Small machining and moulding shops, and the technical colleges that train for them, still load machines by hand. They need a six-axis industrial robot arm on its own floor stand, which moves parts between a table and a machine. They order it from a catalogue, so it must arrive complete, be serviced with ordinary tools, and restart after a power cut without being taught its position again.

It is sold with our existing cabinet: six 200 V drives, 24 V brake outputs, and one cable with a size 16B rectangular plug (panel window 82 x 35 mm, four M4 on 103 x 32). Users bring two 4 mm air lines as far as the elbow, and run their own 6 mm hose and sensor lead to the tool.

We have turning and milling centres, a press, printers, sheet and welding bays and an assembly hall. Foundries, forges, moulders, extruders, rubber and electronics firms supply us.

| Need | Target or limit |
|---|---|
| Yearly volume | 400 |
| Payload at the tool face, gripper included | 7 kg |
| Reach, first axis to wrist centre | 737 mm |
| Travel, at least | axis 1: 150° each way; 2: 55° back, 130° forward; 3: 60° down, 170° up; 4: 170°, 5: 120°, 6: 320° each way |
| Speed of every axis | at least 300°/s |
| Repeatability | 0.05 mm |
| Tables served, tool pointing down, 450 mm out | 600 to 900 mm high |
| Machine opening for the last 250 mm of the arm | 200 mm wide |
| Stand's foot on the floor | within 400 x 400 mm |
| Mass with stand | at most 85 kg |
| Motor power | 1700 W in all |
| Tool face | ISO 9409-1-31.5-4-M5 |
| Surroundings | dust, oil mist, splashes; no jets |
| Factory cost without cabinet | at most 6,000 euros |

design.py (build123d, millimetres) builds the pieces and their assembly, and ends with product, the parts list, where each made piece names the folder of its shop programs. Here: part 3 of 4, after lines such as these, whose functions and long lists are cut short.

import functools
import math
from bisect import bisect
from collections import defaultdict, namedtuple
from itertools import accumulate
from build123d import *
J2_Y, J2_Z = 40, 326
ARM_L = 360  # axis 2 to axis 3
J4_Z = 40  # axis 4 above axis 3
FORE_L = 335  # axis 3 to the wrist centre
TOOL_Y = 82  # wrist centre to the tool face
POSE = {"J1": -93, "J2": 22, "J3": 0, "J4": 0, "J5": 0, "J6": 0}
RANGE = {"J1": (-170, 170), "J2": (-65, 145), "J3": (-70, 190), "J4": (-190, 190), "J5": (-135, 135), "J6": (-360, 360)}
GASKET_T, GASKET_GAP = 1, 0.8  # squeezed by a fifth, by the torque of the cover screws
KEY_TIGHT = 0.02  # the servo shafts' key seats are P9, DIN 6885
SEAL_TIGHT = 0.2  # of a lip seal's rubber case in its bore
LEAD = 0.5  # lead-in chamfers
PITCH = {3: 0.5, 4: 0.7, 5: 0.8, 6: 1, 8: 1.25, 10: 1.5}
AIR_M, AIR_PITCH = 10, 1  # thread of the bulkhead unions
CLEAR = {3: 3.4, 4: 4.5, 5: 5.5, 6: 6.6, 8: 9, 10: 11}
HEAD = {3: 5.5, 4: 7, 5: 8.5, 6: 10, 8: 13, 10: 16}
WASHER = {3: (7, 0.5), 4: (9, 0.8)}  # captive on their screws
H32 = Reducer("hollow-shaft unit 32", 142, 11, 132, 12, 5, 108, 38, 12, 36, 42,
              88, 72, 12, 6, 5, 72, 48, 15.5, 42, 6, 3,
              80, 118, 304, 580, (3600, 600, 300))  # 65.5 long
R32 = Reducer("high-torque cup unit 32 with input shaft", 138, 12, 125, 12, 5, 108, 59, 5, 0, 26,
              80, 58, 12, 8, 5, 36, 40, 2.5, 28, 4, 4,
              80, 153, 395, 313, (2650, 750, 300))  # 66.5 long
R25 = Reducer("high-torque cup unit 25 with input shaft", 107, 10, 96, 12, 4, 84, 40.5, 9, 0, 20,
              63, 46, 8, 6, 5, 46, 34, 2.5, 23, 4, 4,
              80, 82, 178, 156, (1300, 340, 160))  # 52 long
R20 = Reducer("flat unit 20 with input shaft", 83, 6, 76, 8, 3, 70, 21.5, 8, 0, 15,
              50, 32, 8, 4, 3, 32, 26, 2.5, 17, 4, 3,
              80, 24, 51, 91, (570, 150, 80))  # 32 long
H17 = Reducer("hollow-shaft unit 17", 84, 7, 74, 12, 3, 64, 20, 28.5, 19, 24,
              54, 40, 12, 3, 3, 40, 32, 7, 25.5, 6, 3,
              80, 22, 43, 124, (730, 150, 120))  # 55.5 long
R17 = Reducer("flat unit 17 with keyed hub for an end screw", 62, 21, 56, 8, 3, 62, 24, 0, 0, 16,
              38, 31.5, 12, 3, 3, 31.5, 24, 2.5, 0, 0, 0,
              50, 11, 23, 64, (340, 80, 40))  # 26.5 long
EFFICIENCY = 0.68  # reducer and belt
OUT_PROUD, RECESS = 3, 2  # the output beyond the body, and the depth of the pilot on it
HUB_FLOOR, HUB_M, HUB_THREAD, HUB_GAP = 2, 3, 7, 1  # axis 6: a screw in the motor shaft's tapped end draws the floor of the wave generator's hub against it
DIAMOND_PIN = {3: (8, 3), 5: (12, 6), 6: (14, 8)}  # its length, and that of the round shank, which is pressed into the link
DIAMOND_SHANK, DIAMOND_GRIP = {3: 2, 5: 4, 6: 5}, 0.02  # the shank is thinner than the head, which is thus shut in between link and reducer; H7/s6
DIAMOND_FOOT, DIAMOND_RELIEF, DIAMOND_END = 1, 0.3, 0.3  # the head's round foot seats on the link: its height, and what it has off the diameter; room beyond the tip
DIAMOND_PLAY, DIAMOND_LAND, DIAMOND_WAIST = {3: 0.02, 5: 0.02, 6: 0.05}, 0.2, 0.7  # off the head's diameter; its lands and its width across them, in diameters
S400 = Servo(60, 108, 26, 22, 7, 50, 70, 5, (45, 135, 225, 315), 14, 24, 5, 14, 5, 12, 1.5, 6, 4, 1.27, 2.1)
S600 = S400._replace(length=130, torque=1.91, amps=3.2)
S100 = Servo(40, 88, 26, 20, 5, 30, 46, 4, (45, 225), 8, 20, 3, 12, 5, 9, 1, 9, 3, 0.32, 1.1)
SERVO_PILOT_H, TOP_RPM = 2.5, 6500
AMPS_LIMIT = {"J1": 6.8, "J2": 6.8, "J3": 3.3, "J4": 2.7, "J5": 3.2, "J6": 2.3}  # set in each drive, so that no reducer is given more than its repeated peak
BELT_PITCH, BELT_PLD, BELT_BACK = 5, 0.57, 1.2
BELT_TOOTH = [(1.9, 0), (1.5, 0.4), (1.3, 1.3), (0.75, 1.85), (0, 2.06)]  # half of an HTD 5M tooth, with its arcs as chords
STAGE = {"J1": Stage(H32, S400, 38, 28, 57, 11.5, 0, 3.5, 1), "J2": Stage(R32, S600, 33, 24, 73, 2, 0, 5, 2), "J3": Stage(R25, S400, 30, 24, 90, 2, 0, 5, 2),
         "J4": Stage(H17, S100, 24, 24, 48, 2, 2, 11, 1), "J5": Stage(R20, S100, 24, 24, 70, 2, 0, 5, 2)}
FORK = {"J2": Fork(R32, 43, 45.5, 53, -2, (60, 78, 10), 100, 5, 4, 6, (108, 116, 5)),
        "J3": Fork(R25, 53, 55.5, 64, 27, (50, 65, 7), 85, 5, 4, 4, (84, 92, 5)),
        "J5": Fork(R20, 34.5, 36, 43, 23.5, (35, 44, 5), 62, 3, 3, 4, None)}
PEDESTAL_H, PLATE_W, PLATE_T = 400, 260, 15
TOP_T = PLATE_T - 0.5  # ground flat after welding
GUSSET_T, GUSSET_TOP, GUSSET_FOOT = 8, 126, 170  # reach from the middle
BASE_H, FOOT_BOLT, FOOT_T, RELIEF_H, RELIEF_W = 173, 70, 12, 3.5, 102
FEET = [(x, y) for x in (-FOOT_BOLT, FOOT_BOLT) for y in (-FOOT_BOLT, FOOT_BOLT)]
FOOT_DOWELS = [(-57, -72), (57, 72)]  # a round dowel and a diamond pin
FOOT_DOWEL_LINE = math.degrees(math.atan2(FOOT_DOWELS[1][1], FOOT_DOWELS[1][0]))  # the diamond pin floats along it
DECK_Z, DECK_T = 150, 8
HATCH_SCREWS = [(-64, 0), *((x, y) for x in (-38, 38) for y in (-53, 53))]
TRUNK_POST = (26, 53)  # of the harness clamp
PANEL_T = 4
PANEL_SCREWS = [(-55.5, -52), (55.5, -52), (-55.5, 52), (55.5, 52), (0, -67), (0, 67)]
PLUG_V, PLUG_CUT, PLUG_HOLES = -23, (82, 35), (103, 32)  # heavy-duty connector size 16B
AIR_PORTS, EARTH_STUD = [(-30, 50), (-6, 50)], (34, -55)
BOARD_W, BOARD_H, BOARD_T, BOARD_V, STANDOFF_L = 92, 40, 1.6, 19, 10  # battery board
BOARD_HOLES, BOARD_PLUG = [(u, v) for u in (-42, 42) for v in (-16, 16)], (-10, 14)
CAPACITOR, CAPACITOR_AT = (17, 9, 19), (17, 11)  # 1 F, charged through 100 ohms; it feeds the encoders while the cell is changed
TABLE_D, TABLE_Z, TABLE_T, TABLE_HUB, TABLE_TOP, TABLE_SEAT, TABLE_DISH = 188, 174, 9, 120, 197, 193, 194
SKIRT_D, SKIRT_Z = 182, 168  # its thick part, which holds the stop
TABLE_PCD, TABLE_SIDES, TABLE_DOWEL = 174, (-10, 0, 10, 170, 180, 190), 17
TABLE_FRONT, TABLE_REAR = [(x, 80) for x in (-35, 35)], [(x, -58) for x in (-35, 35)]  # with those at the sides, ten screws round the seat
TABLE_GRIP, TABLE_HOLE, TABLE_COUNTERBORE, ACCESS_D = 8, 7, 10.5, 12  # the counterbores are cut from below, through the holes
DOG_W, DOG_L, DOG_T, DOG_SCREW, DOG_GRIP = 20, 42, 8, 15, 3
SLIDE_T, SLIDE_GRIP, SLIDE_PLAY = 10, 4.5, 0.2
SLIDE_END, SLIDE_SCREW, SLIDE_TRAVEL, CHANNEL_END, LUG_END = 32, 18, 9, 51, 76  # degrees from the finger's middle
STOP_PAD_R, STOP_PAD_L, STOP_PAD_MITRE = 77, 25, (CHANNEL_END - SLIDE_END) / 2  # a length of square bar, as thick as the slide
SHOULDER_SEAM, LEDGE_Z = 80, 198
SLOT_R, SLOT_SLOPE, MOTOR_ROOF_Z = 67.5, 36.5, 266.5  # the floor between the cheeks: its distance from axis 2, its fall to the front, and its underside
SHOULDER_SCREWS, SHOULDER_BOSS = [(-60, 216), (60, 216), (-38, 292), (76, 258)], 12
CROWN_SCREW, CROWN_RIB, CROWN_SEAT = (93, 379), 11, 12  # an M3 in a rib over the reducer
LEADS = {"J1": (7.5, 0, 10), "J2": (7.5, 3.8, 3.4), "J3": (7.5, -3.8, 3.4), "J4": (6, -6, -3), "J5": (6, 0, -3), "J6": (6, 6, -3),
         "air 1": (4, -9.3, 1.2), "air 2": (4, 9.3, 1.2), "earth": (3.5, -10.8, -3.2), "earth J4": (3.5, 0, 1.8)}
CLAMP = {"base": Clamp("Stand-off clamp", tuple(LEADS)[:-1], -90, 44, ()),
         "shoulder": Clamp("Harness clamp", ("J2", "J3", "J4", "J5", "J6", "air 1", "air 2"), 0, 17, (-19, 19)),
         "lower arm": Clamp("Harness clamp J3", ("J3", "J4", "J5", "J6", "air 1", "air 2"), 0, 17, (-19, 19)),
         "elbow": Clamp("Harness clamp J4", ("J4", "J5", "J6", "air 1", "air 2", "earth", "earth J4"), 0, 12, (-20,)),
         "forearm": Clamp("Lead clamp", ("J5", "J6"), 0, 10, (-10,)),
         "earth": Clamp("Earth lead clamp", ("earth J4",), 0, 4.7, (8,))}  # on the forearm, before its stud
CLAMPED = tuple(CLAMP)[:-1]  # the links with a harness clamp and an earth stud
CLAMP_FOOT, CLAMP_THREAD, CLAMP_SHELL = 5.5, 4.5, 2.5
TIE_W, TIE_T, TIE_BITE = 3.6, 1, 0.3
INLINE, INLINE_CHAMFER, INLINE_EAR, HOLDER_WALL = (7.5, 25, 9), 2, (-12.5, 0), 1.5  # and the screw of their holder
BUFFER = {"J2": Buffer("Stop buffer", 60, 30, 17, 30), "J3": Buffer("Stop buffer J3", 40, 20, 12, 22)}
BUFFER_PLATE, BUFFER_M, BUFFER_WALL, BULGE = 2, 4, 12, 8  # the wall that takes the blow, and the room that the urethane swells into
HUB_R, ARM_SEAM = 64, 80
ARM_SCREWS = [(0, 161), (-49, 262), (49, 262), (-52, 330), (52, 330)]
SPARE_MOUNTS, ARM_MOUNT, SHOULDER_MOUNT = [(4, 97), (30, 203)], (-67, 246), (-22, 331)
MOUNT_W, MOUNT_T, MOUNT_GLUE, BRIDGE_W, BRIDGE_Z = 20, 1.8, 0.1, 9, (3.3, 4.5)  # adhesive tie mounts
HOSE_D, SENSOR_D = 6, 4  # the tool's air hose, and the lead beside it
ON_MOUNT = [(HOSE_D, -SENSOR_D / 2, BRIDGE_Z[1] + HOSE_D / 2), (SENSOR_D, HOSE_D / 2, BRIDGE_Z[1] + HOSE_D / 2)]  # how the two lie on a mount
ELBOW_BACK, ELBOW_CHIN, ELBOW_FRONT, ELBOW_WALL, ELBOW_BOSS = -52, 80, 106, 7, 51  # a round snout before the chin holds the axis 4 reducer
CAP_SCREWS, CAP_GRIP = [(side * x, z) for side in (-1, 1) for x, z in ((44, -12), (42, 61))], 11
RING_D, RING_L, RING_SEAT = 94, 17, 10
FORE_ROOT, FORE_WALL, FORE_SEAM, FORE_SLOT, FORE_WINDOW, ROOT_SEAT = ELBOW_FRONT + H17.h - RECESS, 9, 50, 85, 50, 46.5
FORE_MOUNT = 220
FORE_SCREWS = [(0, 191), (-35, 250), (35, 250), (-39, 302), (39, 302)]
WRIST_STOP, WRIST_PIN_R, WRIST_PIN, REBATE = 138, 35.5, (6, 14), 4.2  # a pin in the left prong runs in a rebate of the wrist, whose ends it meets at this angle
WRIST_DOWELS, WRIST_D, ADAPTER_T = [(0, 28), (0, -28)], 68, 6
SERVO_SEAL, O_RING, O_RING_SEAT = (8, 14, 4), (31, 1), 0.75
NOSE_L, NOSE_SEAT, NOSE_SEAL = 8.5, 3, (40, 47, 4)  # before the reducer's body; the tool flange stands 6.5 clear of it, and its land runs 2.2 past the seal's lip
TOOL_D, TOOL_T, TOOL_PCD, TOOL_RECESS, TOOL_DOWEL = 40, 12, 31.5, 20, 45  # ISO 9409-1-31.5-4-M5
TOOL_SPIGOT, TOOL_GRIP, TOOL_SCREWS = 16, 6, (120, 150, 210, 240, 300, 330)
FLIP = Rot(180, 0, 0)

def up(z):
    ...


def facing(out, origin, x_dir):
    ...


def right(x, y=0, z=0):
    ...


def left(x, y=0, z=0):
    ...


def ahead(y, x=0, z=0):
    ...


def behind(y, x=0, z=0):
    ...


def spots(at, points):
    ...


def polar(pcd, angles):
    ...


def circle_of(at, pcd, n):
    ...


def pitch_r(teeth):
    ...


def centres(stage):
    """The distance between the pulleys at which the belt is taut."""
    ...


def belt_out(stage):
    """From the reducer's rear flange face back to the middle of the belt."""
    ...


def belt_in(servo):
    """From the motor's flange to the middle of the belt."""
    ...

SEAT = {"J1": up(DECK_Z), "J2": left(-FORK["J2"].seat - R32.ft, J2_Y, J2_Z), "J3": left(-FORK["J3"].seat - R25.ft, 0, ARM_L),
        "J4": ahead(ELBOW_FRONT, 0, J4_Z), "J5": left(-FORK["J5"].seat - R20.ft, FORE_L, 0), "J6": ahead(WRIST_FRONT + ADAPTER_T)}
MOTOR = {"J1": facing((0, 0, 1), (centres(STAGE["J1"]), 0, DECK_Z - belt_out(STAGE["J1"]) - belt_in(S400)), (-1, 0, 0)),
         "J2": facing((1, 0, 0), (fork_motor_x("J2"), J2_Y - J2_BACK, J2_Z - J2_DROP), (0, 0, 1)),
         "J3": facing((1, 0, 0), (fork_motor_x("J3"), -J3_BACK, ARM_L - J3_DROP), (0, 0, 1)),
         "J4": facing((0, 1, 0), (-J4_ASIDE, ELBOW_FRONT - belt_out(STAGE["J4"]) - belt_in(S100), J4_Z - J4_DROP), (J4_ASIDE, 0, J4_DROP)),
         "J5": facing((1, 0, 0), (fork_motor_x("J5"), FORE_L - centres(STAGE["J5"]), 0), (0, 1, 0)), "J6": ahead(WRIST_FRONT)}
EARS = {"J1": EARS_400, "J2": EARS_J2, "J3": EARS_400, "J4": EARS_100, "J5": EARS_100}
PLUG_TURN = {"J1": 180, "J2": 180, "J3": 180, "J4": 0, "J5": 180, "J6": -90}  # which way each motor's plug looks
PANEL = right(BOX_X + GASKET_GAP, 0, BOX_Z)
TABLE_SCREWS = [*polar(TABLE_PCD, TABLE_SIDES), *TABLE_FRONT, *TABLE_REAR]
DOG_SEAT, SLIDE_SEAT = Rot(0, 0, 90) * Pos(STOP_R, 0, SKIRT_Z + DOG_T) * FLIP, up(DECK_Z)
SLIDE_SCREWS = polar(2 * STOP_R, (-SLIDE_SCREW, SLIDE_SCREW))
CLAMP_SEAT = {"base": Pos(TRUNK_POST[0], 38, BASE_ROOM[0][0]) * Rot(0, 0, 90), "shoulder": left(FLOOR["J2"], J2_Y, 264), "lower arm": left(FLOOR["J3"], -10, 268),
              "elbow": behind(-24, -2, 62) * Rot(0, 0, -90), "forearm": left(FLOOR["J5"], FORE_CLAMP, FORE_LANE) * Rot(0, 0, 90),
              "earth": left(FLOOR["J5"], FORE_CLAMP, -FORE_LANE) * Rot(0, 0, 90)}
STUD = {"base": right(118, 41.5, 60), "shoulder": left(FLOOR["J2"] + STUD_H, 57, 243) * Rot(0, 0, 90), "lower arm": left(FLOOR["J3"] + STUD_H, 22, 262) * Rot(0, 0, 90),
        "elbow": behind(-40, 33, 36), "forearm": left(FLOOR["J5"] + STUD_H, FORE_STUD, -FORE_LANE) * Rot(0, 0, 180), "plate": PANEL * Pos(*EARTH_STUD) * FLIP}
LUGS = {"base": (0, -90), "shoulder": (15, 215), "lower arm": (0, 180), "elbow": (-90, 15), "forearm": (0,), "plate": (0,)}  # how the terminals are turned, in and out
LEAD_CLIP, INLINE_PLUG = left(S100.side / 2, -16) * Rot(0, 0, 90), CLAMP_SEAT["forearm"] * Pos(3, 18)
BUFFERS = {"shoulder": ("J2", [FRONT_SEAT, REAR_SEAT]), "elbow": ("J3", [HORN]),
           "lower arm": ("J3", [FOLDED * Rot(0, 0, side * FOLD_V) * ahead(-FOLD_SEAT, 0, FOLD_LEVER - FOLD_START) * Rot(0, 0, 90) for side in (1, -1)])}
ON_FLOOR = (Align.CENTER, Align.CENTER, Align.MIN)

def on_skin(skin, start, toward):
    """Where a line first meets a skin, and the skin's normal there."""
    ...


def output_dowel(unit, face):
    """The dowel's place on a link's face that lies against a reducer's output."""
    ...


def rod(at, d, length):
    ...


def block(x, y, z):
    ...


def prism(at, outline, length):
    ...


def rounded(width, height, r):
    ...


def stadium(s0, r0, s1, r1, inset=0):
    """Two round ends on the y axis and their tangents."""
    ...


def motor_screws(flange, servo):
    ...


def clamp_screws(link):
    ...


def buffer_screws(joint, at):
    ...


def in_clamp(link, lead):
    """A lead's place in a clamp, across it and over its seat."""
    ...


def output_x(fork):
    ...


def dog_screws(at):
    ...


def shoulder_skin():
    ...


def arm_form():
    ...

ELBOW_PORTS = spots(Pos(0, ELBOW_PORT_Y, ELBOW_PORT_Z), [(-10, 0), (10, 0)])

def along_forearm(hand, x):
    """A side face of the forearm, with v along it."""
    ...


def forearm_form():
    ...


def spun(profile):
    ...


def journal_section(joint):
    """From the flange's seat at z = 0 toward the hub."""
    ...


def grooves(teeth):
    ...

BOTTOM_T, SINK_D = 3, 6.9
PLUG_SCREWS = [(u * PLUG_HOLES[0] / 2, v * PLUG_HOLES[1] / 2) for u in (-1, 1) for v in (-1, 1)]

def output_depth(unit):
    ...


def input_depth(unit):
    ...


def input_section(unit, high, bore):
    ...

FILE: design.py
def make_reducer_input(unit):
    """The wave generator's shaft, which runs in the unit's own two bearings."""
    with BuildPart() as shaft:
        add(spun(input_section(unit, unit.h - (1 if unit.bore else output_depth(unit) - 0.5), unit.bore)))
        with Locations(*circle_of(up(-unit.spigot - unit.proud) * FLIP, unit.ipcd, unit.inn)):
            Hole(unit.im / 2, input_depth(unit))
    return shaft.part


def make_reducer_hub():
    """The wave generator of axis 6, which the motor's shaft carries: the key takes its torque, and its floor the thrust of about 43 N either way."""
    end = S100.shaft_l - ADAPTER_T
    with BuildPart() as hub:
        add(spun(input_section(R17, end + HUB_FLOOR, CLEAR[HUB_M])))
        chamfer(hub.edges().group_by(Axis.Z)[-1].sort_by(SortBy.RADIUS)[-1], LEAD)
        add([rod(up(-ADAPTER_T), S100.shaft, S100.shaft_l), keyway(S100, end - LEAD)], mode=Mode.SUBTRACT)
    return hub.part


def keyway(servo, end=40):
    return block((0, servo.shaft / 2 + 0.4 * servo.key + 0.2), (-servo.key / 2, servo.key / 2), (-10, end))


def servo_outline(servo):
    """The motor's square, with its corners relieved for the flange screws."""
    with BuildSketch() as sketch:
        Rectangle(servo.side, servo.side)
        chamfer(sketch.vertices(), 0.1 * servo.side)
        with PolarLocations(servo.pcd / 2 + 1, 4, 45):
            Circle(HEAD[servo.m] / 2 + 1.5, mode=Mode.SUBTRACT)
    return sketch.face()


def make_servo_stator(servo):
    """The flange's face is z = 0, and the shaft points up."""
    low = servo.brake + servo.cap - servo.length
    with BuildPart() as stator:
        with BuildSketch():
            RectangleRounded(servo.side, servo.side, servo.m)
            with Locations(*polar(servo.pcd, servo.holes)):
                Circle(CLEAR[servo.m] / 2, mode=Mode.SUBTRACT)
        extrude(amount=-servo.ft)
        extrude(servo_outline(servo), -low, dir=(0, 0, -1))
        Cylinder(servo.pilot / 2, SERVO_PILOT_H, align=ON_FLOOR)
        add([rod(up(low), servo.side / 2 + 0.8, -low - servo.ft - 4), rod(up(low), servo.shaft + 0.2, servo.length)], mode=Mode.SUBTRACT)
        if servo is S100:  # the seat of its oil seal
            with Locations(up(SERVO_PILOT_H)):
                Hole(SERVO_SEAL[1] / 2, SERVO_SEAL[2])
    return stator.part


def make_servo_brake(servo):
    with BuildPart() as brake:
        with BuildSketch(Plane.XY.offset(servo.cap - servo.length)):
            add(servo_outline(servo))
            Circle(servo.shaft / 2 + 0.1, mode=Mode.SUBTRACT)
        extrude(amount=servo.brake)
    return brake.part


def make_servo_encoder(servo):
    """The encoder's cap, with a flat toward +y for the socket."""
    with BuildPart() as cap:
        with BuildSketch(Plane.XY.offset(-servo.length)):
            Circle(0.42 * servo.side)
            with Locations((0, servo.side - 11)):
                Rectangle(servo.side, servo.side, mode=Mode.SUBTRACT)
        extrude(amount=servo.cap)
        add(rod(up(servo.cap - servo.length - 8), servo.shaft + 0.6, 8), mode=Mode.SUBTRACT)
    return cap.part


def plug_length(servo):
    return servo.side * 0.35 - 3


def make_servo_plug(servo):
    """The keyed plug of the servo's lead, on the encoder's flat."""
    with BuildPart() as plug:
        with BuildSketch(Plane.XZ.offset(11 - servo.side / 2)):
            with Locations((0, servo.cap / 2 - servo.length)):
                RectangleRounded(servo.side / 2, plug_length(servo), 2)
        extrude(amount=-7)
    return plug.part


def make_key(servo, under=0):
    with BuildPart() as key:
        with BuildSketch(Plane.YZ.offset(servo.shaft / 2 - 0.6 * servo.key)):
            with Locations((0, servo.shaft_l - 1 - servo.key_l / 2)):
                SlotOverall(servo.key_l - under, servo.key - under, rotation=90)
        extrude(amount=servo.key)
    return key.part


def make_servo_rotor(servo):
    tail, low, high, r = servo.cap - servo.length - 7.5, servo.brake + servo.cap - servo.length + 0.5, -servo.ft - 4.5, servo.shaft / 2
    with BuildPart() as rotor:
        add(spun([(0, tail), (r, tail), (r, low), (servo.side / 4, low), (servo.side / 4, high), (r, high), (r, servo.shaft_l - LEAD), (r - LEAD, servo.shaft_l), (0, servo.shaft_l)]))
        add(make_key(servo, KEY_TIGHT), mode=Mode.SUBTRACT)
        if servo is S100:
            add(rod(up(servo.shaft_l - HUB_THREAD), HUB_M, HUB_THREAD), mode=Mode.SUBTRACT)
    return rotor.part


def set_screw_place(servo):
    return facing((0, 1, 0), (0, servo.shaft / 2, belt_in(servo)), (1, 0, 0))


def make_motor_pulley(stage):
    servo, tip = stage.servo, pitch_r(stage.small) - BELT_PLD
    with BuildPart() as pulley:
        with BuildSketch(Plane.XY.offset(servo.pulley_z + servo.rim)):
            Circle(tip)
            add(grooves(stage.small), mode=Mode.SUBTRACT)
        extrude(amount=servo.belt + 1)
        add([rod(up(z), 2 * tip + 4.5, servo.rim) for z in (servo.pulley_z, servo.pulley_z + servo.rim + servo.belt + 1)[:stage.rims]])
        add([rod(up(0), servo.shaft, 40), keyway(servo), rod(set_screw_place(servo) * up(-1), servo.set_m, 20)], mode=Mode.SUBTRACT)
    return pulley.part


def belt_point(stage, s, h):
    """The point s along the pitch line, clockwise from the top of the reducer's pulley, and h outside it."""
    r1, r2, c = pitch_r(stage.big), pitch_r(stage.small), centres(stage)
    a = math.asin((r1 - r2) / c)
    run, wrap = c * math.cos(a), r2 * (math.pi - 2 * a)
    s %= stage.teeth * BELT_PITCH
    if s < run:
        return (r1 + h) * math.sin(a) + s * math.cos(a), (r1 + h) * math.cos(a) - s * math.sin(a)
    if s < run + wrap:
        t = math.pi / 2 - a - (s - run) / r2
        return c + (r2 + h) * math.cos(t), (r2 + h) * math.sin(t)
    if s < 2 * run + wrap:
        return c + (r2 + h) * math.sin(a) - (s - run - wrap) * math.cos(a), -(r2 + h) * math.cos(a) - (s - run - wrap) * math.sin(a)
    t = a - math.pi / 2 - (s - 2 * run - wrap) / r1
    return (r1 + h) * math.cos(t), (r1 + h) * math.sin(t)


def make_belt(stage):
    tooth = [(-u, depth) for u, depth in BELT_TOOTH] + BELT_TOOTH[-2::-1]
    with BuildPart() as belt:
        with BuildSketch():
            add(Rot(0, 0, -90) * stadium(0, pitch_r(stage.big) + BELT_BACK, centres(stage), pitch_r(stage.small) + BELT_BACK))
            Polygon(*[belt_point(stage, k * BELT_PITCH + u, -BELT_PLD - depth) for k in range(stage.teeth) for u, depth in tooth][::-1], align=None, mode=Mode.SUBTRACT)
        extrude(amount=stage.servo.belt / 2, both=True)
    return belt.part


def make_bearing_ring(size, outer):
    """The row of balls is drawn as a bead on the inner ring"""
    (bore, od, width), c = size, 0.3
    middle, ball, seat, way = (bore + od) / 4, (od - bore) / 8, od / 2 if outer else bore / 2, 1 if outer else -1
    with BuildPart() as ring:
        add(spun([(middle + way * 0.2, 0), (seat - way * c, 0), (seat, c), (seat, width - c), (seat - way * c, width), (middle + way * 0.2, width)][::way]))
        with Locations(up(width / 2)):
            Torus(middle, ball + 0.05 * outer, mode=Mode.SUBTRACT if outer else Mode.ADD)
    return ring.part


def make_lip_seal(size):
    r, outer, w = size[0] / 2, (size[1] + SEAL_TIGHT) / 2, size[2]
    return spun([(r + 1, 0), (outer - 0.3, 0), (outer, 0.5), (outer, w), (outer - 1, w), (outer - 1, 1.2), (r + 1.8, 1.2), (r + 1.5, w - 0.5), (r + 0.7, w - 0.5), (r, 0.7 * w)])


def make_o_ring(bore, cord):
    with BuildPart() as ring:
        Torus((bore + cord) / 2, cord / 2)
    return ring.part


def make_screw(standard, m, length):
    r, c = m / 2, 0.12 * m
    head = {"ISO4762": [(r, 0), (HEAD[m] / 2, 0), (HEAD[m] / 2, 0.9 * m), (HEAD[m] / 2 - 0.1 * m, m), (0, m)],
            "ISO7380": [(r, 0), (0.95 * m, 0), (0.95 * m, 0.08 * m), (0.8 * m, 0.3 * m), (0.39 * m, 0.55 * m), (0, 0.55 * m)],
            "ISO10642": [(r, -0.62 * m), (1.12 * m, 0), (0, 0)], "ISO4026": [(r, 0), (0, 0)]}[standard]
    with BuildPart() as screw:
        add(spun([(0, -length), (r - c, -length), (r, c - length), *head]))
        with BuildSketch(Plane.XY.offset(head[-1][1])):
            RegularPolygon(m * {"ISO4762": 0.4, "ISO4026": 0.25}.get(standard, 0.31), 6, major_radius=False)
        extrude(amount=-0.45 * m, mode=Mode.SUBTRACT)
    return screw.part


def make_washer_screw(m, length):
    """Its origin is under the washer."""
    outside, thick = WASHER[m]
    with BuildPart() as screw:
        add(up(thick) * make_screw("ISO4762", m, length))
        Cylinder(outside / 2, thick, align=ON_FLOOR)
    return screw.part


def make_dowel(d, length):
    c = d / 10
    return spun([(0, 0), (d / 2 - c, 0), (d / 2, c), (d / 2, length - c), (d / 2 - c, length), (0, length)])


def make_diamond_pin(d):
    """The lands of its head lie on y, so that it floats along x."""
    (length, shank), c, head = DIAMOND_PIN[d], d / 10, (d - DIAMOND_PLAY[d]) / 2
    r, land, waist = (DIAMOND_SHANK[d] + DIAMOND_GRIP) / 2, DIAMOND_LAND * d / 2, DIAMOND_WAIST * d / 2
    foot, start = (d - DIAMOND_RELIEF) / 2, shank + DIAMOND_FOOT
    with BuildPart() as pin:
        add(spun([(0, 0), (r - c, 0), (r, c), (r, shank), (foot, shank), (foot, start), (head, start), (head, length - c), (head - c, length), (0, length)]))
        with BuildSketch(Plane.XY.offset(start)):
            Circle(d)
            Polygon(*[(s * x, s * y) for s in (1, -1) for x, y in ((waist, 0), (land, d / 2), (-land, d / 2))], align=None, mode=Mode.SUBTRACT)
        extrude(amount=length - start, mode=Mode.SUBTRACT)
    return pin.part


def make_stop_buffer(joint):
    """The urethane and the steel plate that it is bonded to are drawn as one"""
    size = BUFFER[joint]
    with BuildPart() as buffer:
        extrude(rounded(size.width, size.length, 2), size.high, dir=(0, 0, 1))
        chamfer(buffer.edges().group_by(Axis.Z)[-1], LEAD)
        with Locations(*buffer_screws(joint, up(size.high))):
            CounterBoreHole(CLEAR[BUFFER_M] / 2, BUFFER_M, size.high - BUFFER_PLATE)
    return buffer.part


def make_access_plug():
    """A cup that is pushed right into its hole."""
    r = (ACCESS_D + 0.4) / 2
    return spun([(0, -8), (r - 1, -8), (r, -7), (r, 0), (r - 2, 0), (r - 2, -6), (0, -6)])


def make_blanking_plug(hole, wall, tight):
    """It is larger than its hole by tight, and its lip springs out behind the wall."""
    r, shank = hole / 2, (hole + tight) / 2
    return spun([(r - 3, -wall - 2), (r - 0.5, -wall - 2), (shank + 0.7, -wall), (shank, -wall), (shank, 0), (r + 2.5, 0), (r + 2.5, 1.2), (0, 1.2), (0, -1), (r - 3, -1)])


def make_cable_bush(joint):
    """It lines the journal's bore; its bell lies in the journal's mouth, and its barb in the far chamfer."""
    (_, end), _, (r, low), (mouth, top) = *journal_section(joint)[-3:], journal_section(joint)[0]
    return spun([(mouth, top), (r, low), (r, end - 2), (r + 0.5, end - 1.5), (r - 0.2, end), (r - 1.2, end), (r - 1.2, low - 0.5), (mouth - 1.7, top)])


def make_washer(outside, thick):
    return spun([(2.15, 0), (outside / 2, 0), (outside / 2, thick), (2.15, thick)])


def make_bulkhead_nut():
    with BuildPart() as nut:
        with BuildSketch():
            RegularPolygon(8, 6, major_radius=False)
            Circle(AIR_M / 2, mode=Mode.SUBTRACT)
        extrude(amount=5)
    return nut.part


def make_standoff():
    with BuildPart() as standoff:
        with BuildSketch():
            RegularPolygon(2.75, 6, major_radius=False)
        extrude(amount=STANDOFF_L)
        add(rod(FLIP, 3, PANEL_T))
        add(rod(up(STANDOFF_L - 6), 3, 6), mode=Mode.SUBTRACT)
    return standoff.part


def make_capacitor():
    """Its leads are left out."""
    with BuildPart() as capacitor:
        Box(*CAPACITOR, align=ON_FLOOR)
        chamfer(capacitor.edges().filter_by(Axis.Z), 1)
    return capacitor.part


def make_air_fitting():
    with BuildPart() as fitting:
        add(spun([(2, -10), (4.5, -10), (5, -9.5), (5, 6), (4.5, 9), (3.2, 9), (3.2, 10), (4.5, 10), (4.5, 11), (2, 11)]))
        with BuildSketch():
            RegularPolygon(6, 6, major_radius=False)
            Circle(2, mode=Mode.SUBTRACT)
        extrude(amount=5)
    return fitting.part


def round_about(leads, grow):
    """The outline of leads (diameter, x, y) that lie side by side."""
    with BuildSketch() as sketch:
        for d, x, y in leads:
            with Locations((x, y)):
                Circle(d / 2 + grow)
        if len(leads) > 1:
            make_hull()
    return sketch.face()


def bundle(link, grow=0):
    return round_about([(LEADS[lead][0], *in_clamp(link, lead)) for lead in CLAMP[link].leads], grow)


def make_saddle_clamp(link):
    """Its strap is drawn tight, so that the rubber lining takes the outline of the leads; strap, saddle and lining are drawn as one"""
    clamp, shell = CLAMP[link], bundle(link, CLAMP_SHELL)
    box, post = shell.bounding_box(), (CLAMP_SEAT[link].inverse() * Pos(*TRUNK_POST)).position.X
    sides = (box.min.X + 3, box.max.X - 3) if clamp.ears else (post - 4.5, post + 4.5)
    with BuildPart() as part:
        with BuildSketch(Plane.XZ):
            add(shell)
            for (a, b), height in [(sides, box.center().Y), *((sorted((box.center().X, u + math.copysign(4.5, u))), CLAMP_FOOT) for u in clamp.ears)]:
                with Locations((a, 0)):
                    Rectangle(b - a, height, align=Align.MIN)
            add(bundle(link), mode=Mode.SUBTRACT)
        extrude(amount=4, both=True)
        add([rod(Pos(u, 0), CLEAR[3], CLAMP_FOOT) for u in clamp.ears] or rod(Pos(post, 0), 3, 9), mode=Mode.SUBTRACT)
    return part.part


def in_holder(lead):
    """The middle of an in-line plug, over its holder's seat."""
    return Pos(INLINE[0] / 2 * (1 if lead == "J6" else -1), 0, in_clamp("forearm", lead)[1])


def make_inline_plug():
    """Both halves, latched."""
    with BuildPart() as plug:
        Box(*INLINE)
        chamfer(plug.edges().filter_by(Axis.Y), INLINE_CHAMFER)
    return plug.part


def make_plug_holder():
    (width, _, high), middle = INLINE, in_holder("J6").position.Z
    with BuildPart() as holder:
        Box(2 * (width + HOLDER_WALL), 12, middle + high / 2 + HOLDER_WALL, align=ON_FLOOR)
        with Locations(INLINE_EAR):
            Box(8, 8, CLAMP_FOOT, align=ON_FLOOR)
        with Locations(up(middle)):
            Box(2 * width, 12, high, mode=Mode.SUBTRACT)
        add(rod(Pos(*INLINE_EAR), CLEAR[3], CLAMP_FOOT), mode=Mode.SUBTRACT)
    return holder.part


def make_lead_clip():
    r = LEADS["J6"][0] / 2
    with BuildPart() as clip:
        with BuildSketch(Plane.XZ):
            Rectangle(9, 2, align=ON_FLOOR[1:])
            with Locations((0, r + 0.8)):
                Circle(r + 0.8)
                Circle(r, mode=Mode.SUBTRACT)
        extrude(amount=3, both=True)
    return clip.part


def make_cable_tie(leads):
    """Drawn tight round its leads, with its tail cut off."""
    d, x, y = max(leads, key=lambda lead: lead[2])
    with BuildPart() as tie:
        with BuildSketch():
            add(round_about(leads, TIE_T - TIE_BITE))
            with Locations((x, y + d / 2 + 1.5)):
                RectangleRounded(5, 4, 1)
            add(round_about(leads, -TIE_BITE), mode=Mode.SUBTRACT)
        extrude(amount=TIE_W / 2, both=True)
    return tie.part


def make_mount_tie():
    """It passes under a mount's bridge, and round the hose and its lead."""
    return make_cable_tie([*ON_MOUNT, *((4 * TIE_BITE, side * BRIDGE_W / 2, BRIDGE_Z[0] + TIE_BITE) for side in (-1, 1))])


def make_tie_mount():
    with BuildPart() as mount:
        with BuildSketch():
            RectangleRounded(MOUNT_W, MOUNT_W, 1.5)
        extrude(amount=MOUNT_T)
        Box(BRIDGE_W, BRIDGE_W, BRIDGE_Z[1], align=ON_FLOOR)
        with Locations(up(MOUNT_T)):
            Box(BRIDGE_W, TIE_W + 0.4, BRIDGE_Z[0] - MOUNT_T, align=ON_FLOOR, mode=Mode.SUBTRACT)
    return mount.part


HOOD_W, HOOD_T, SOCKET_H, HOOD_H, GLAND_L, FEED_D = 93, 42, 27, 72, 31, 20
FEED_TIE, ON_FEED = 78, (FEED_D, HOSE_D / 2, ON_MOUNT[1][2] - (FEED_D + SENSOR_D) / 2)  # how far down the cabinet's cable the hose is tied to it, and how it lies under hose and lead
SOCKET_FLANGE, SOCKET_GASKET, HOOD_SEAL, SEAL_SQUEEZE = 4, 1.6, 2, 0.2  # the gaps of gasket and seal, and how far screws and lever squeeze each of their faces
HOOD_PANEL, HOOD_PANEL_AT, HOOD_RIBS, GLAND_RIBS = (40, 28, 0.5), (12, 48), (-22, -33), 12  # a sunk panel and two grip ribs on each broad side of the hood
LEVER_W, LEVER_T, LEVER_RIVET = 10, 1.2, (5, 13)  # the rivet's head, and its place over the middle


def socket_flange(low, high):
    with BuildPart() as flange:
        with BuildSketch(Plane.XY.offset(low)):
            RectangleRounded(PLUG_HOLES[0] + 10, HOOD_T + 1, 4)
            RectangleRounded(PLUG_CUT[0] - 2, PLUG_CUT[1] - 1, 2, mode=Mode.SUBTRACT)
            with Locations(*PLUG_SCREWS):
                Circle(CLEAR[4] / 2, mode=Mode.SUBTRACT)
        extrude(amount=high - low)
    return flange.part


def socket_wall(low, high):
    with BuildPart() as wall:
        with BuildSketch(Plane.XY.offset(low)):
            RectangleRounded(HOOD_W - 1, HOOD_T - 1, 4)
            RectangleRounded(PLUG_CUT[0] - 2, PLUG_CUT[1] - 1, 2, mode=Mode.SUBTRACT)
        extrude(amount=high - low)
    return wall.part


def make_socket_housing():
    with BuildPart() as housing:
        add([socket_flange(SOCKET_GASKET, SOCKET_FLANGE), socket_wall(SOCKET_FLANGE, SOCKET_H - HOOD_SEAL)])
    return housing.part


def make_plug_inserts():
    with BuildPart() as inserts:
        add(prism(up(-3), rounded(PLUG_CUT[0] - 2, PLUG_CUT[1] - 1, 2), SOCKET_H + 25))
    return inserts.part


def make_plug_hood():
    with BuildPart() as hood:
        add(prism(up(SOCKET_H), rounded(HOOD_W, HOOD_T, 4), HOOD_H))
        fillet(hood.edges().group_by(Axis.Z)[-1], 2.5)
        add([prism(up(SOCKET_H), rounded(HOOD_W - 6, HOOD_T - 6, 2), HOOD_H - 5), rod(up(SOCKET_H), 32, HOOD_H)], mode=Mode.SUBTRACT)
        (width, length, depth), (aside, along) = HOOD_PANEL, HOOD_PANEL_AT
        for side in (1, -1):
            face = facing((0, side, 0), (0, side * HOOD_T / 2, SOCKET_H + along), (1, 0, 0))
            add(prism(face * Pos(aside, 0), rounded(width, length, 2), -depth), mode=Mode.SUBTRACT)
            add([prism(face * Pos(u, 0), rounded(2, length, 0.9), depth) for u in HOOD_RIBS])
    return hood.part


def make_plug_lever():
    with BuildPart() as lever:
        with BuildSketch(Plane.XY.offset(SOCKET_H + 2)):
            with Locations((0, 2)):
                RectangleRounded(HOOD_W + 2 * LEVER_T, HOOD_T + 6, 3)
            with Locations((0, -2)):
                Rectangle(HOOD_W, HOOD_T + 10, mode=Mode.SUBTRACT)
        extrude(amount=LEVER_W)
        add([rod(side(HOOD_W / 2 + LEVER_T, LEVER_RIVET[1], SOCKET_H + 2 + LEVER_W / 2), LEVER_RIVET[0], LEVER_T) for side in (right, left)])
        with BuildSketch(Plane.XZ.offset(-HOOD_T / 2 - 4)):  # thumb grip
            with Locations((0, SOCKET_H + 12)):
                RectangleRounded(56, 30, 10)
                RectangleRounded(44, 20, 6, mode=Mode.SUBTRACT)
        extrude(amount=-3)
    return lever.part


def make_plug_gland():
    top = SOCKET_H + HOOD_H
    with BuildPart() as gland:
        add(spun([(FEED_D / 2, top - 8), (16, top - 8), (16, top), (16.5, top), (16.5, top + GLAND_L - 5), (13, top + GLAND_L), (FEED_D / 2, top + GLAND_L)]))
        for start, length in ((0, 6), (11, 14)):
            with BuildSketch(Plane.XY.offset(top + start)):
                RegularPolygon(18.5, 6, major_radius=False)
                Circle(20.5, mode=Mode.INTERSECT)
                Circle(FEED_D / 2, mode=Mode.SUBTRACT)
            extrude(amount=length)
        with BuildSketch(Plane.XY.offset(top + GLAND_L - 6)):  # grip ribs on the cap's dome
            with PolarLocations(15.2, GLAND_RIBS, 15):
                Rectangle(5, 3)
        extrude(amount=4.5)
    return gland.part


def make_earth_terminal():
    with BuildPart() as terminal:
        with BuildSketch():
            Circle(4)
            with Locations((-6, 0)):
                Rectangle(12, 4)
            Circle(2.15, mode=Mode.SUBTRACT)
        extrude(amount=0.8)
        add(rod(left(7, 0, 2), 4, 7))
    return terminal.part


# ---- The links in the pose
def link_frames():
    base = up(PEDESTAL_H)
    shoulder = base * Rot(0, 0, POSE["J1"] + 90)
    arm = shoulder * Pos(0, J2_Y, J2_Z) * Rot(-POSE["J2"], 0, 0)
    elbow = arm * up(ARM_L) * Rot(POSE["J3"], 0, 0)
    forearm = elbow * up(J4_Z) * Rot(0, POSE["J4"], 0)
    wrist = forearm * Pos(0, FORE_L, 0) * Rot(POSE["J5"], 0, 0)
    return {"base": base, "shoulder": shoulder, "lower arm": arm, "elbow": elbow, "forearm": forearm, "wrist": wrist, "flange": wrist * Rot(0, POSE["J6"], 0)}


FRAME = link_frames()
LINKS = {f"J{k + 1}": pair for k, pair in enumerate(zip(list(FRAME), list(FRAME)[1:]))}
TURN = {"J1": (0, 0, 1), "J2": (-1, 0, 0), "J3": (1, 0, 0), "J4": (0, 1, 0), "J5": (1, 0, 0), "J6": (0, 1, 0)}
SIZE = {H32: "32 hollow", R32: "32", R25: "25", R20: "20", H17: "17 hollow", R17: "17", S600: "600 W", S400: "400 W", S100: "100 W"}
PULLEY = {"J1": "Pulley 38", "J2": "Pulley 33", "J3": "Pulley 30", "J4": "Pulley 24 long", "J5": "Pulley 24"}
MOTOR_PULLEY = {"J1": "Motor pulley 28", "J2": "Motor pulley 24", "J3": "Motor pulley 24", "J4": "Motor pulley J4", "J5": "Motor pulley J5"}
MOTOR_PLATE = {"J1": "Motor plate 60", "J2": "Motor plate J2", "J3": "Motor plate 60", "J4": "Motor plate 40", "J5": "Motor plate 40"}
SCREW_KIND = {"ISO4762": "Screw", "ISO7380": "Button screw", "ISO10642": "Countersunk screw", "ISO4026": "Set screw"}
places, bodies, fasteners, joins, joints, couples, drives = defaultdict(list), defaultdict(list), {}, [], [], [], []


def xyz(v):
    return [round(c, 5) for c in v]


def way(at, local=(0, 0, 1)):
    return xyz((at * Pos(*local)).position - at.position)


def put(link, piece, *ats):
    """Places copies of a piece on a link, and gives their names."""
    names = [f"{piece}-{len(places[piece]) + k + 1}" for k in range(len(ats))]
    places[piece] += ats
    bodies[link] += names
    return names


def step(names, at, travel):
    """The copies come in along at's z."""
    return {"put": names, "from": way(at), "travel": travel}


def screws(link, ats, m, length, grip=0, standard="ISO4762"):
    piece = f"{SCREW_KIND[standard]} M{m}x{length}"
    fasteners[piece] = f"{standard} M{m}x{length}"
    return step(put(link, piece, *[at * up(grip) for at in ats]), ats[0], length + 2)


def washer_screws(link, ats, m, length, grip):
    return step(put(link, f"Washer screw M{m}x{length}", *[at * up(grip) for at in ats]), ats[0], length + 2)


def group(name, steps, at, travel):
    return [{"group": name, "steps": steps}, step(["@" + name], at, travel)]


def hinge(name, on, moves, at, axis, **more):
    joints.append({"name": name, "type": "hinge", "on": on, "moves": moves, "at": xyz(at.position), "axis": axis, **more})


def fit_dowel(link, into, unit, face):
    """The diamond pin that clocks a link on a reducer's output; it comes in through the link's face that meets the output, with its x toward the axis."""
    length, sunk = DIAMOND_PIN[unit.pin]
    names = put(link, f"Diamond pin {unit.pin}x{length}", face * up(-sunk))
    joins.append([names[0], into, "press"])
    return step(names, face, 15)


def fit_reducer(joint, unit, spin=None, input_body=None):
    """The reducer's three parts, the joint, and the hinge of its input."""
    (parent, child), size = LINKS[joint], SIZE[unit]
    seat, turns = FRAME[parent] * SEAT[joint], input_body or f"{joint} input"
    axis = way(FRAME[parent], TURN[joint])
    output = seat * Rot(0, 0, (POSE[joint] + 90 * (joint == "J1")) * Vector(axis).dot(Vector(way(seat))))
    names = put(parent, f"Reducer {size} housing", seat) + put(child, f"Reducer {size} output", output) + put(turns, f"Reducer {size} input", spin or seat)
    hinge(joint, parent, child, seat * up(unit.h), axis, range=[v - POSE[joint] for v in RANGE[joint]])
    hinge(turns, parent, turns, seat, axis)
    couples.append({"follows": turns, "drive": joint, "ratio": -unit.ratio, "between": [names[2], names[1]], "unit": True})
    return names


def fit_servo(joint, servo, spin, unit, belt_ratio=1):
    """The servo's parts and its key. The drive is rated at what the servo gives through the gearing, or what the reducer bears if that is less; its peak is what the current limit gives."""
    parent, size, ratio = LINKS[joint][0], SIZE[servo], unit.ratio * belt_ratio
    torque = servo.torque * ratio * EFFICIENCY
    peak = round(torque * AMPS_LIMIT[joint] / servo.amps, 1)
    assert peak <= unit.peak
    flange = FRAME[parent] * MOTOR[joint] * Rot(0, 0, PLUG_TURN[joint])
    names = [put(parent, f"Servo {size} {part}", flange)[0] for part in ("stator", "brake", "encoder", "plug")] + put(f"{joint} rotor", f"Servo {size} rotor", spin)
    key = put(f"{joint} rotor", f"Key {servo.key}", spin)
    joins.append([key[0], names[-1], "press"])
    drives.append({"joint": joint, "by": [names[0], names[-1]], "rated": min(round(torque, 1), unit.rated), "peak": peak,
                   "speed": round(6 * TOP_RPM / ratio), "brake": True})
    return names, [{"put": names}, step(key, spin * Rot(0, 90, 0), 10)]


def belt_drive(joint):
    """A reducer, and the steps that fit its pulley, motor and belt."""
    stage, parent = STAGE[joint], LINKS[joint][0]
    unit, servo, seat, motor = stage.reducer, stage.servo, FRAME[parent] * SEAT[joint], FRAME[parent] * MOTOR[joint]
    middle = seat * up(-belt_out(stage))
    loop = facing(way(seat), middle.position, (motor * up(belt_in(servo))).position - middle.position)
    c, first = centres(stage), math.ceil(centres(stage) / BELT_PITCH) * BELT_PITCH
    spin = facing(way(seat), seat.position, way(loop, (*belt_point(stage, 0, 0), 0)))  # grooves meet the belt's teeth
    rotor = facing(way(motor), motor.position, way(loop, Vector(*belt_point(stage, first, 0)) - Vector(c, 0)))
    reducer = fit_reducer(joint, unit, spin)
    face = spin * up(-unit.spigot - unit.proud) * FLIP
    big = put(f"{joint} input", PULLEY[joint], face)
    steps = [step(big, face, 40), screws(f"{joint} input", circle_of(face, unit.ipcd, unit.inn), unit.im, 2 * math.ceil((stage.web + 1.5 * unit.im) / 2), stage.web)]
    names, build = fit_servo(joint, servo, rotor, unit, stage.big / stage.small)
    small = put(f"{joint} rotor", MOTOR_PULLEY[joint], rotor)
    build += [step(put(parent, MOTOR_PLATE[joint], motor), motor, 30),
              screws(parent, motor_screws(motor, servo), servo.m, servo.ft + servo.plate, servo.ft),
              step(small, motor, 25), screws(f"{joint} rotor", [rotor * set_screw_place(servo)], servo.set_m, 6, 6, "ISO4026")]
    inward = motor if joint in FORK else motor * up(servo.plate) * FLIP
    drive = [*group(f"{joint} motor", build, inward, servo.length + 50), washer_screws(parent, spots(inward, EARS[joint]), servo.m - 1, 12 if servo is S100 else 14, servo.plate)]
    belt = put(parent, f"Belt {stage.teeth * BELT_PITCH}", loop)
    if joint in FORK:  # over the motor's pulley, then onto the open end of the large one, before the plate is drawn back and tightened
        steps += [*drive, {"put": belt, "in_place": "wound"}]
    else:  # the belt goes on first, and the open end of the motor's pulley slides into it
        steps += [step(belt, face, 130), *drive]
    hinge(f"{joint} rotor", parent, f"{joint} rotor", motor, way(FRAME[parent], TURN[joint]))
    couples.append({"follows": f"{joint} rotor", "drive": f"{joint} input", "between": [small[0], big[0]], "belt": belt[0]})
    return reducer, steps

def buffers(link):
    joint, seats = BUFFERS.get(link, (None, []))
    return [one for at in seats for one in (step(put(link, BUFFER[joint].piece, FRAME[link] * at), FRAME[link] * at, 20),
                                            screws(link, buffer_screws(joint, FRAME[link] * at), BUFFER_M, 8, BUFFER_PLATE, "ISO7380"))]


def stop_dog():
    at = FRAME["shoulder"] * DOG_SEAT
    return [step(put("shoulder", "Stop dog", at), at, 30), screws("shoulder", dog_screws(at), 5, 10, DOG_GRIP)]


def stop_slide():
    """A spot of glue keeps each pad in the channel."""
    at = FRAME["base"] * SLIDE_SEAT
    pads = put("base", "Stop pad", *[at * Rot(0, 0, side * (SLIDE_END + CHANNEL_END) / 2) * Pos(STOP_PAD_R, 0) for side in (1, -1)])
    joins.extend([pad, "Base-1", "glue"] for pad in pads)
    return [step(put("base", "Stop slide", at), at, 30), screws("base", spots(at, SLIDE_SCREWS), 5, 12, SLIDE_GRIP), step(pads, at, 30)]


def fork_joint(joint, link, lengths):
    """The inner link goes between the cheeks, the reducer in from the right, bearing and journal from the left."""
    fork, (parent, child) = FORK[joint], LINKS[joint]
    unit, seat, hub = fork.reducer, FRAME[parent] * SEAT[joint], FRAME[child]
    names = put(child, link, hub)
    enter = hub if joint == "J2" else FRAME[parent] * (ahead(0) if joint == "J5" else up(0))
    bench = [{"put": names}, fit_dowel(child, names[0], unit, output_dowel(unit, hub * right(output_x(fork)))), *buffers(child)]
    if fork.seal:
        seal = put(child, f"Lip seal {fork.seal[0]}", hub * right(fork.hub) * FLIP)
        joins.append([seal[0], names[0], "press"])
        bench.append(step(seal, hub * right(0), 15))
    steps = group(link, bench, enter, 220 if fork.seal else 120)
    reducer, drive = belt_drive(joint)
    steps += [step(reducer, seat * FLIP, 90), screws(parent, circle_of(seat * FLIP, unit.pcd, unit.n), unit.m, lengths[0]),
              screws(child, circle_of(hub * left(-fork.web), unit.opcd, unit.on), unit.om, lengths[1], 0, "ISO4762" if joint == "J2" else "ISO7380")]  # low heads leave the way to a motor free
    bore, at = fork.bearing[0], hub * left(fork.hub) * FLIP
    rings = put(child, f"Bearing {bore} outer ring", at) + put(parent, f"Bearing {bore} inner ring", at)
    flange = seat * up(2 * fork.seat + unit.ft)
    journal = put(parent, f"Journal {joint}", flange * FLIP)
    bush = put(parent, f"Cable bush {joint}", flange * FLIP)
    joins.extend([[rings[0], names[0], "press"], [bush[0], journal[0], "snap"]])
    steps += [step(rings, flange, 70), step(journal, flange, 60), screws(parent, circle_of(flange, (fork.flange + fork.bearing[1] + 2) / 2, fork.n), fork.m, lengths[2], fork.flange_t)]
    return [*steps, step(bush, flange, 40), *drive]


def covered(link, piece, gasket, face, holes, m, length, grip, cover_at=None, gasket_at=None):
    """A gasket and a cover on a face of a link, and their screws."""
    seat = face * up(GASKET_GAP)
    return [step(put(link, gasket, gasket_at or face * up((GASKET_GAP - GASKET_T) / 2)), face, 40), step(put(link, piece, cover_at or seat), face, 50),
            screws(link, spots(seat, holes), m, length, grip, "ISO7380" if cover_at else "ISO4762")]


def clamped(link, clamp):
    """A clamp that holds the harness on a link, between its two joints."""
    at = FRAME[link] * CLAMP_SEAT[clamp]
    return [step(put(link, CLAMP[clamp].piece, at), at, 40), screws(link, [FRAME[link] * ear for ear in clamp_screws(clamp)], 3, 10, CLAMP_FOOT)]


def earthed(link, stud, length):
    """An earth stud: a toothed washer, the ring terminals, and their screw."""
    at, turns = FRAME[link] * STUD[stud], LUGS[stud]
    terminals = [step(put(link, "Earth terminal", at * up(0.5 + 0.8 * k) * Rot(0, 0, turn)), at, 10) for k, turn in enumerate(turns)]
    return [step(put(link, "Lock washer", at), at, 10), *terminals, washer_screws(link, [at], 4, length, 0.5 + 0.8 * len(turns))]


def mount_seat(skin, start, toward, run):
    """Where a line meets a skin; y lies along run, the way of what is tied there."""
    point, normal = on_skin(skin, start, toward)
    return facing(normal, point + normal * MOUNT_GLUE, Vector(run).cross(normal))


@functools.cache
def hose_mounts():
    """Where the hose is tied: to the cabinet's cable, and to a mount on each of three links."""
    top, foot = (Vector(corner[1:]) for corner in FEED[1:3])
    down = (foot - top).normalized()
    return {"base": facing((0, -1, 0), top + down * FEED_TIE, Vector(0, -1, 0).cross(down)) * Pos(-ON_FEED[1], 0, -ON_FEED[2]),
            "shoulder": mount_seat(shoulder_skin(), (150, *SHOULDER_MOUNT), (-1, 0, 0), (0.4, 0.3, -1)),
            "lower arm": mount_seat(arm_form(), (ARM_MOUNT[0], -100, ARM_MOUNT[1]), (0, 1, 0), (-0.35, 0, -1)),
            "forearm": mount_seat(forearm_form(), (0.5, FORE_MOUNT, 100), (0, 0, -1), (0, 1, 0))}


def tie_mount(link, on, seat):
    at = FRAME[link] * seat
    names = put(link, "Tie mount", at)
    joins.append([names[0], on, "glue"])
    return step(names, at, 10)


def hose_mount(link, on):
    """A mount, and the tie that holds the hose and its lead to it."""
    mount = tie_mount(link, on, hose_mounts()[link])
    tie = put(link, "Mount tie", FRAME[link] * hose_mounts()[link] * behind(0))
    joins.append([tie[0], mount["put"][0], "linked"])
    return [mount, {"put": tie, "in_place": "tied"}]


def build_order():
    base, shoulder, arm, elbow, forearm, wrist, flange = FRAME.values()
    # The pedestal is MIG welded
    frame = [put("base", piece, up(z))[0] for piece, z in (("Floor plate", 0), ("Column", PLATE_T), ("Top plate", PEDESTAL_H - TOP_T))]
    webs = [Rot(0, 0, a) * Pos(0, GUSSET_T / 2, PLATE_T) * Rot(90, 0, 0) for a in (0, 90, 180, 270)]
    gussets = put("base", "Gusset", *webs)
    joins.extend([[frame[1], frame[0], "weld"], [frame[1], frame[2], "weld"], *([g, other, "weld"] for g in gussets for other in frame)])
    dowel, diamond = spots(base, FOOT_DOWELS)
    dowels = put("base", "Dowel 6x16", dowel * up(-9)) + put("base", "Diamond pin 6x14", diamond * up(-DIAMOND_PIN[6][1]) * Rot(0, 0, FOOT_DOWEL_LINE))
    joins.extend([d, frame[2], "press"] for d in dowels)
    pedestal = [{"put": frame[:1]}, step(frame[1:2], base, 30), step(frame[2:], base, 30), *(step([g], at * Rot(0, 90, 0), 140) for g, at in zip(gussets, webs)), step(dowels, base, 20)]

    # Axis 1
    reducer, drive = belt_drive("J1")
    order = [{"put": put("base", "Base", base)}, {"put": put("base", CLAMP["base"].piece, base * CLAMP_SEAT["base"]), "path": [[0, 0, 3], [0, -45, 0], [0, 0, -90]]},
             screws("base", [base * Pos(*TRUNK_POST, RELIEF_H + 3.3) * FLIP], 3, 10), step(reducer, base, 60),
             screws("base", circle_of(base * SEAT["J1"], H32.pcd, H32.n), 5, 20, H32.ft), *stop_slide()]
    table, seal = put("shoulder", "Turntable", shoulder), put("shoulder", "Lip seal 108", shoulder * up(SKIRT_Z))
    dowel, sleeve = put("shoulder", "Dowel 4x12", shoulder * Pos(*polar(TABLE_PCD, [TABLE_DOWEL])[0], TABLE_Z + TABLE_T - 6)), put("shoulder", "Sleeve J1", shoulder * up(TABLE_DISH))
    joins.extend([part[0], table[0], "press"] for part in (seal, dowel, sleeve))
    order += drive + group("turntable", [{"put": table}, step(seal, FLIP, 15), step(sleeve, FLIP, 30), step(dowel, base, 15), *stop_dog(),
                                         fit_dowel("shoulder", table[0], H32, shoulder * Pos(H32.ppcd / 2, 0, DECK_Z + H32.h) * FLIP)], base, 90)
    casting, seats = put("shoulder", "Shoulder", shoulder), shoulder * up(TABLE_Z + TABLE_T)
    order += [screws("shoulder", circle_of(shoulder * up(TABLE_SEAT), H32.opcd, H32.on), 6, 16), step(casting, base, 40), screws("shoulder", spots(seats, TABLE_SCREWS), 6, 16, TABLE_GRIP)]
    plugs = put("shoulder", "Access plug", *spots(shoulder * up(MOTOR_ROOF_Z + 12), TABLE_REAR))
    joins.extend([plug, casting[0], "press"] for plug in plugs)
    order += [step(plugs, base, 20), *buffers("shoulder")]

    # Axes 2 and 3
    order += fork_joint("J2", "Lower arm", (20, 20, 12)) + fork_joint("J3", "Elbow", (16, 16, 12))

    # Axis 4
    seat, (reducer, drive) = elbow * SEAT["J4"], belt_drive("J4")
    order += [step(reducer, seat, 50), step(put("elbow", "Ring J4", seat), seat, 30), screws("elbow", circle_of(seat, H17.pcd, H17.n), 3, 16, RING_SEAT), *drive]
    casting, sleeve = put("forearm", "Forearm", forearm), put("forearm", "Sleeve J4", forearm * ahead(FORE_ROOT + RECESS))
    plug = put("forearm", "Blanking plug", forearm * ahead(FORE_L - FORE_SLOT))
    joins.extend([part[0], casting[0], "press"] for part in (sleeve, plug))
    dowel = fit_dowel("forearm", casting[0], H17, output_dowel(H17, forearm * behind(FORE_ROOT + RECESS)))
    order += [*group("forearm", [{"put": casting}, step(sleeve, seat * FLIP, 20), dowel], seat, 90),
              screws("forearm", circle_of(forearm * ahead(FORE_ROOT + FORE_WALL), H17.opcd, H17.on), 3, 12), step(plug, seat, 150)]

    # Axes 5 and 6
    order += fork_joint("J5", "Wrist", (12, 10, 10))
    pin = forearm * left(FORK["J5"].hub - REBATE + 1.2, FORE_L - WRIST_PIN_R)
    order.append(step(put("forearm", "Dowel 6x14", pin), pin, 20))
    joins.append([order[-1]["put"][0], casting[0], "press"])
    motor, seat = wrist * MOTOR["J6"], wrist * SEAT["J6"]
    (dowel, diamond), front = spots(motor, WRIST_DOWELS), seat * up(R17.ft)
    dowels = put("wrist", "Dowel 3x8", dowel * up(-5)) + put("wrist", "Diamond pin 3x8", diamond * up(-DIAMOND_PIN[3][1]) * Rot(0, 0, 90))
    reducer, (servo, build) = fit_reducer("J6", R17, input_body="J6 rotor"), fit_servo("J6", S100, motor, R17)
    nose, seal, clip = put("wrist", "Nose", front), put("wrist", "Lip seal 40", front * up(NOSE_L) * FLIP), put("wrist", "Lead clip", wrist * LEAD_CLIP)
    joins.extend([[seal[0], nose[0], "press"], [clip[0], servo[1], "glue"], *([d, "Wrist-1", "press"] for d in dowels)])
    oil_seal = put("wrist", "Lip seal 8", motor * up(SERVO_PILOT_H - SERVO_SEAL[2]))
    rings = put("wrist", "O-ring 31x1", motor * up(O_RING_SEAT / 2), seat * up(-O_RING_SEAT / 2))
    joins.append([oil_seal[0], servo[0], "press"])
    build.insert(1, step(oil_seal, motor, 25))  # before the key
    # This motor's short lead is plugged and clipped on the bench, and is drawn out through the journal as the motor goes in
    build += [step(clip, wrist * LEAD_CLIP, 10), step(rings[:1], motor, 25), step(put("wrist", "Motor adapter", motor), motor, 30),
              screws("wrist", motor_screws(motor * Rot(0, 0, PLUG_TURN["J6"]), S100), 4, 10, S100.ft),
              step(reducer[2:], motor, 30), screws("J6 rotor", [motor * up(S100.shaft_l)], HUB_M, 8, HUB_FLOOR)]  # the rest of the reducer goes on over its wave generator
    face = flange * ahead(TOOL_Y - TOOL_T)
    tool = put("flange", "Tool flange", face)
    order += [step(dowels, motor, 15), *group("J6 motor", build, motor, 110), step(rings[1:], motor, 25), step(reducer[:2], motor, 30), step(nose, motor, 30),
              screws("wrist", circle_of(front, R17.pcd, R17.n), 3, 35, NOSE_SEAT), step(seal, motor, 15),
              *group("tool flange", [{"put": tool}, fit_dowel("flange", tool[0], R17, face * Rot(0, 0, TOOL_DOWEL) * Pos(TOOL_PCD / 2, 0) * FLIP)], face, 20),
              screws("flange", spots(face, polar(TOOL_PCD, TOOL_SCREWS)), 3, 12, TOOL_GRIP)]

    # Harness, connector plate and covers
    order += [one for link in CLAMPED[1:] for one in clamped(link, link)] + clamped("forearm", "earth")
    order += [one for link in CLAMPED for one in earthed(link, link, 6 + 2 * len(LUGS[link]))]
    for link, past in (("shoulder", 3), ("lower arm", -3)):  # the earth lead that crosses axis 2 is tied to the trunk at each end
        on, p, run, across = trunk()[station(link, past)]
        order.append({"put": put(on, "Harness tie", facing(-run, p, across)), "in_place": "tied"})
    inline = forearm * INLINE_PLUG
    holder, plugs = put("forearm", "Plug holder", inline), put("forearm", "In-line plug", *[inline * in_holder(lead) for lead in CLAMP["forearm"].leads])
    joins.extend([plug, holder[0], "clamp"] for plug in plugs)
    order += [*group("in-line plugs", [{"put": holder}, *(step([plug], inline * behind(0), 25) for plug in plugs)], inline, 30),
              screws("forearm", [inline * Pos(*INLINE_EAR)], 3, 10, CLAMP_FOOT)]
    order.append(step(put("elbow", "Air fitting", *[elbow * at for at in ELBOW_PORTS]), elbow, 20))
    panel = base * PANEL
    outside, inside = panel * up(PANEL_T), panel * Pos(0, BOARD_V) * FLIP
    socket = outside * Pos(0, PLUG_V)
    steps = [{"put": put("base", "Connector plate", panel)}, step([put("base", part, socket)[0] for part in ("Socket gasket", "Socket housing", "Hood seal", "Plug inserts", "Plug hood", "Plug lever", "Plug gland")], panel, 20),
             screws("base", spots(socket, PLUG_SCREWS), 4, 8, SOCKET_FLANGE), step(put("base", "Air fitting", *spots(outside, AIR_PORTS)), panel, 20),
             step(put("base", "Bulkhead nut", *[at * FLIP for at in spots(panel, AIR_PORTS)]), inside, 10), *earthed("base", "plate", 6),
             step(put("base", "Standoff", *spots(inside, BOARD_HOLES)), inside, 10),
             step(put("base", "Battery board", inside * up(STANDOFF_L)), inside, 20),
             step(put("base", "Capacitor", inside * up(STANDOFF_L + BOARD_T) * Pos(*CAPACITOR_AT)), inside, 20),
             screws("base", spots(inside * up(STANDOFF_L), BOARD_HOLES), 3, 6, BOARD_T)]
    joins.append(["Capacitor-1", "Battery board-1", "glue"])  # besides its soldered leads
    order += [step(put("base", "Connector gasket", panel * up(-(GASKET_GAP + GASKET_T) / 2)), panel, 20), *group("connector plate", steps, panel, 60),
              screws("base", spots(outside, PANEL_SCREWS), 4, 12, 0, "ISO7380")]
    for hand, side, name in ((1, right, "right"), (-1, left, "left")):
        order += covered("shoulder", f"Shoulder cover {name}", "Shoulder gasket", shoulder * side(SHOULDER_SEAM), [(hand * y, z) for y, z in SHOULDER_SCREWS], 4, 12, 3,
                         shoulder, shoulder * right(hand * (SHOULDER_SEAM + GASKET_GAP / 2) - GASKET_T / 2))
        order.append(screws("shoulder", [shoulder * side(SHOULDER_SEAM + GASKET_GAP, *CROWN_SCREW)], 3, 10, 3, "ISO7380"))
        order += covered("lower arm", "Arm cover", "Arm gasket", arm * side(ARM_SEAM), ARM_SCREWS, 4, 14, 5)
        order += covered("forearm", "Forearm cover", "Forearm gasket", forearm * along_forearm(hand, FORE_SEAM), FORE_SCREWS, 3, 16, 10)
    order += covered("elbow", "Elbow cover", "Elbow gasket", elbow * behind(ELBOW_BACK), CAP_SCREWS, 4, 20, CAP_GRIP)
    order += [tie_mount("lower arm", "Lower arm-1", mount_seat(arm_form(), (x, -100, s), (0, 1, 0), (0, 0, 1))) for x, s in SPARE_MOUNTS]

    # The foot is closed last, on a bead of sealant, once the axis 1 motor has been plugged in and its belt tensioned through it; then the arm goes onto its pedestal
    order += [step(put("base", "Bottom plate", base * up(RELIEF_H - BOTTOM_T)), FLIP, 20),
              screws("base", [base * Pos(x, y, RELIEF_H - BOTTOM_T + 0.09) * FLIP for x, y in HATCH_SCREWS], 3, 10, 0, "ISO10642")]
    bolts = [{"put": [bolt], "path": [[0, 0, 40], [x, y, 0]]} for bolt, (x, y) in zip(screws("base", spots(base, FEET), 10, 25, FOOT_T)["put"], FEET)]
    ties = [{"put": put(link, "Cable tie", at), "in_place": "tied"} for link, at in hose_ties()]
    ties.append({"put": put("base", "Feed tie", base * hose_mounts()["base"] * behind(0)), "in_place": "tied"})
    mounts = hose_mount("lower arm", "Lower arm-1") + hose_mount("shoulder", "Shoulder cover right-1") + hose_mount("forearm", "Forearm-1")
    return pedestal + group("arm", order, base, 30) + bolts + mounts + ties


def female(m, at, points, depth):
    return [{"male": False, "d": m, "pitch": PITCH[m], "from": xyz(p.position), "to": xyz((p * up(-depth)).position)} for p in spots(at, points)]


def male(m, start, end, fine=None):
    return {"male": True, "d": m, "pitch": fine or PITCH[m], "from": [0, 0, start], "to": [0, 0, end]}


GREY, BLUE, CREAM = "#62676d paint", "#1421a8 paint", "#d3d2bf paint"
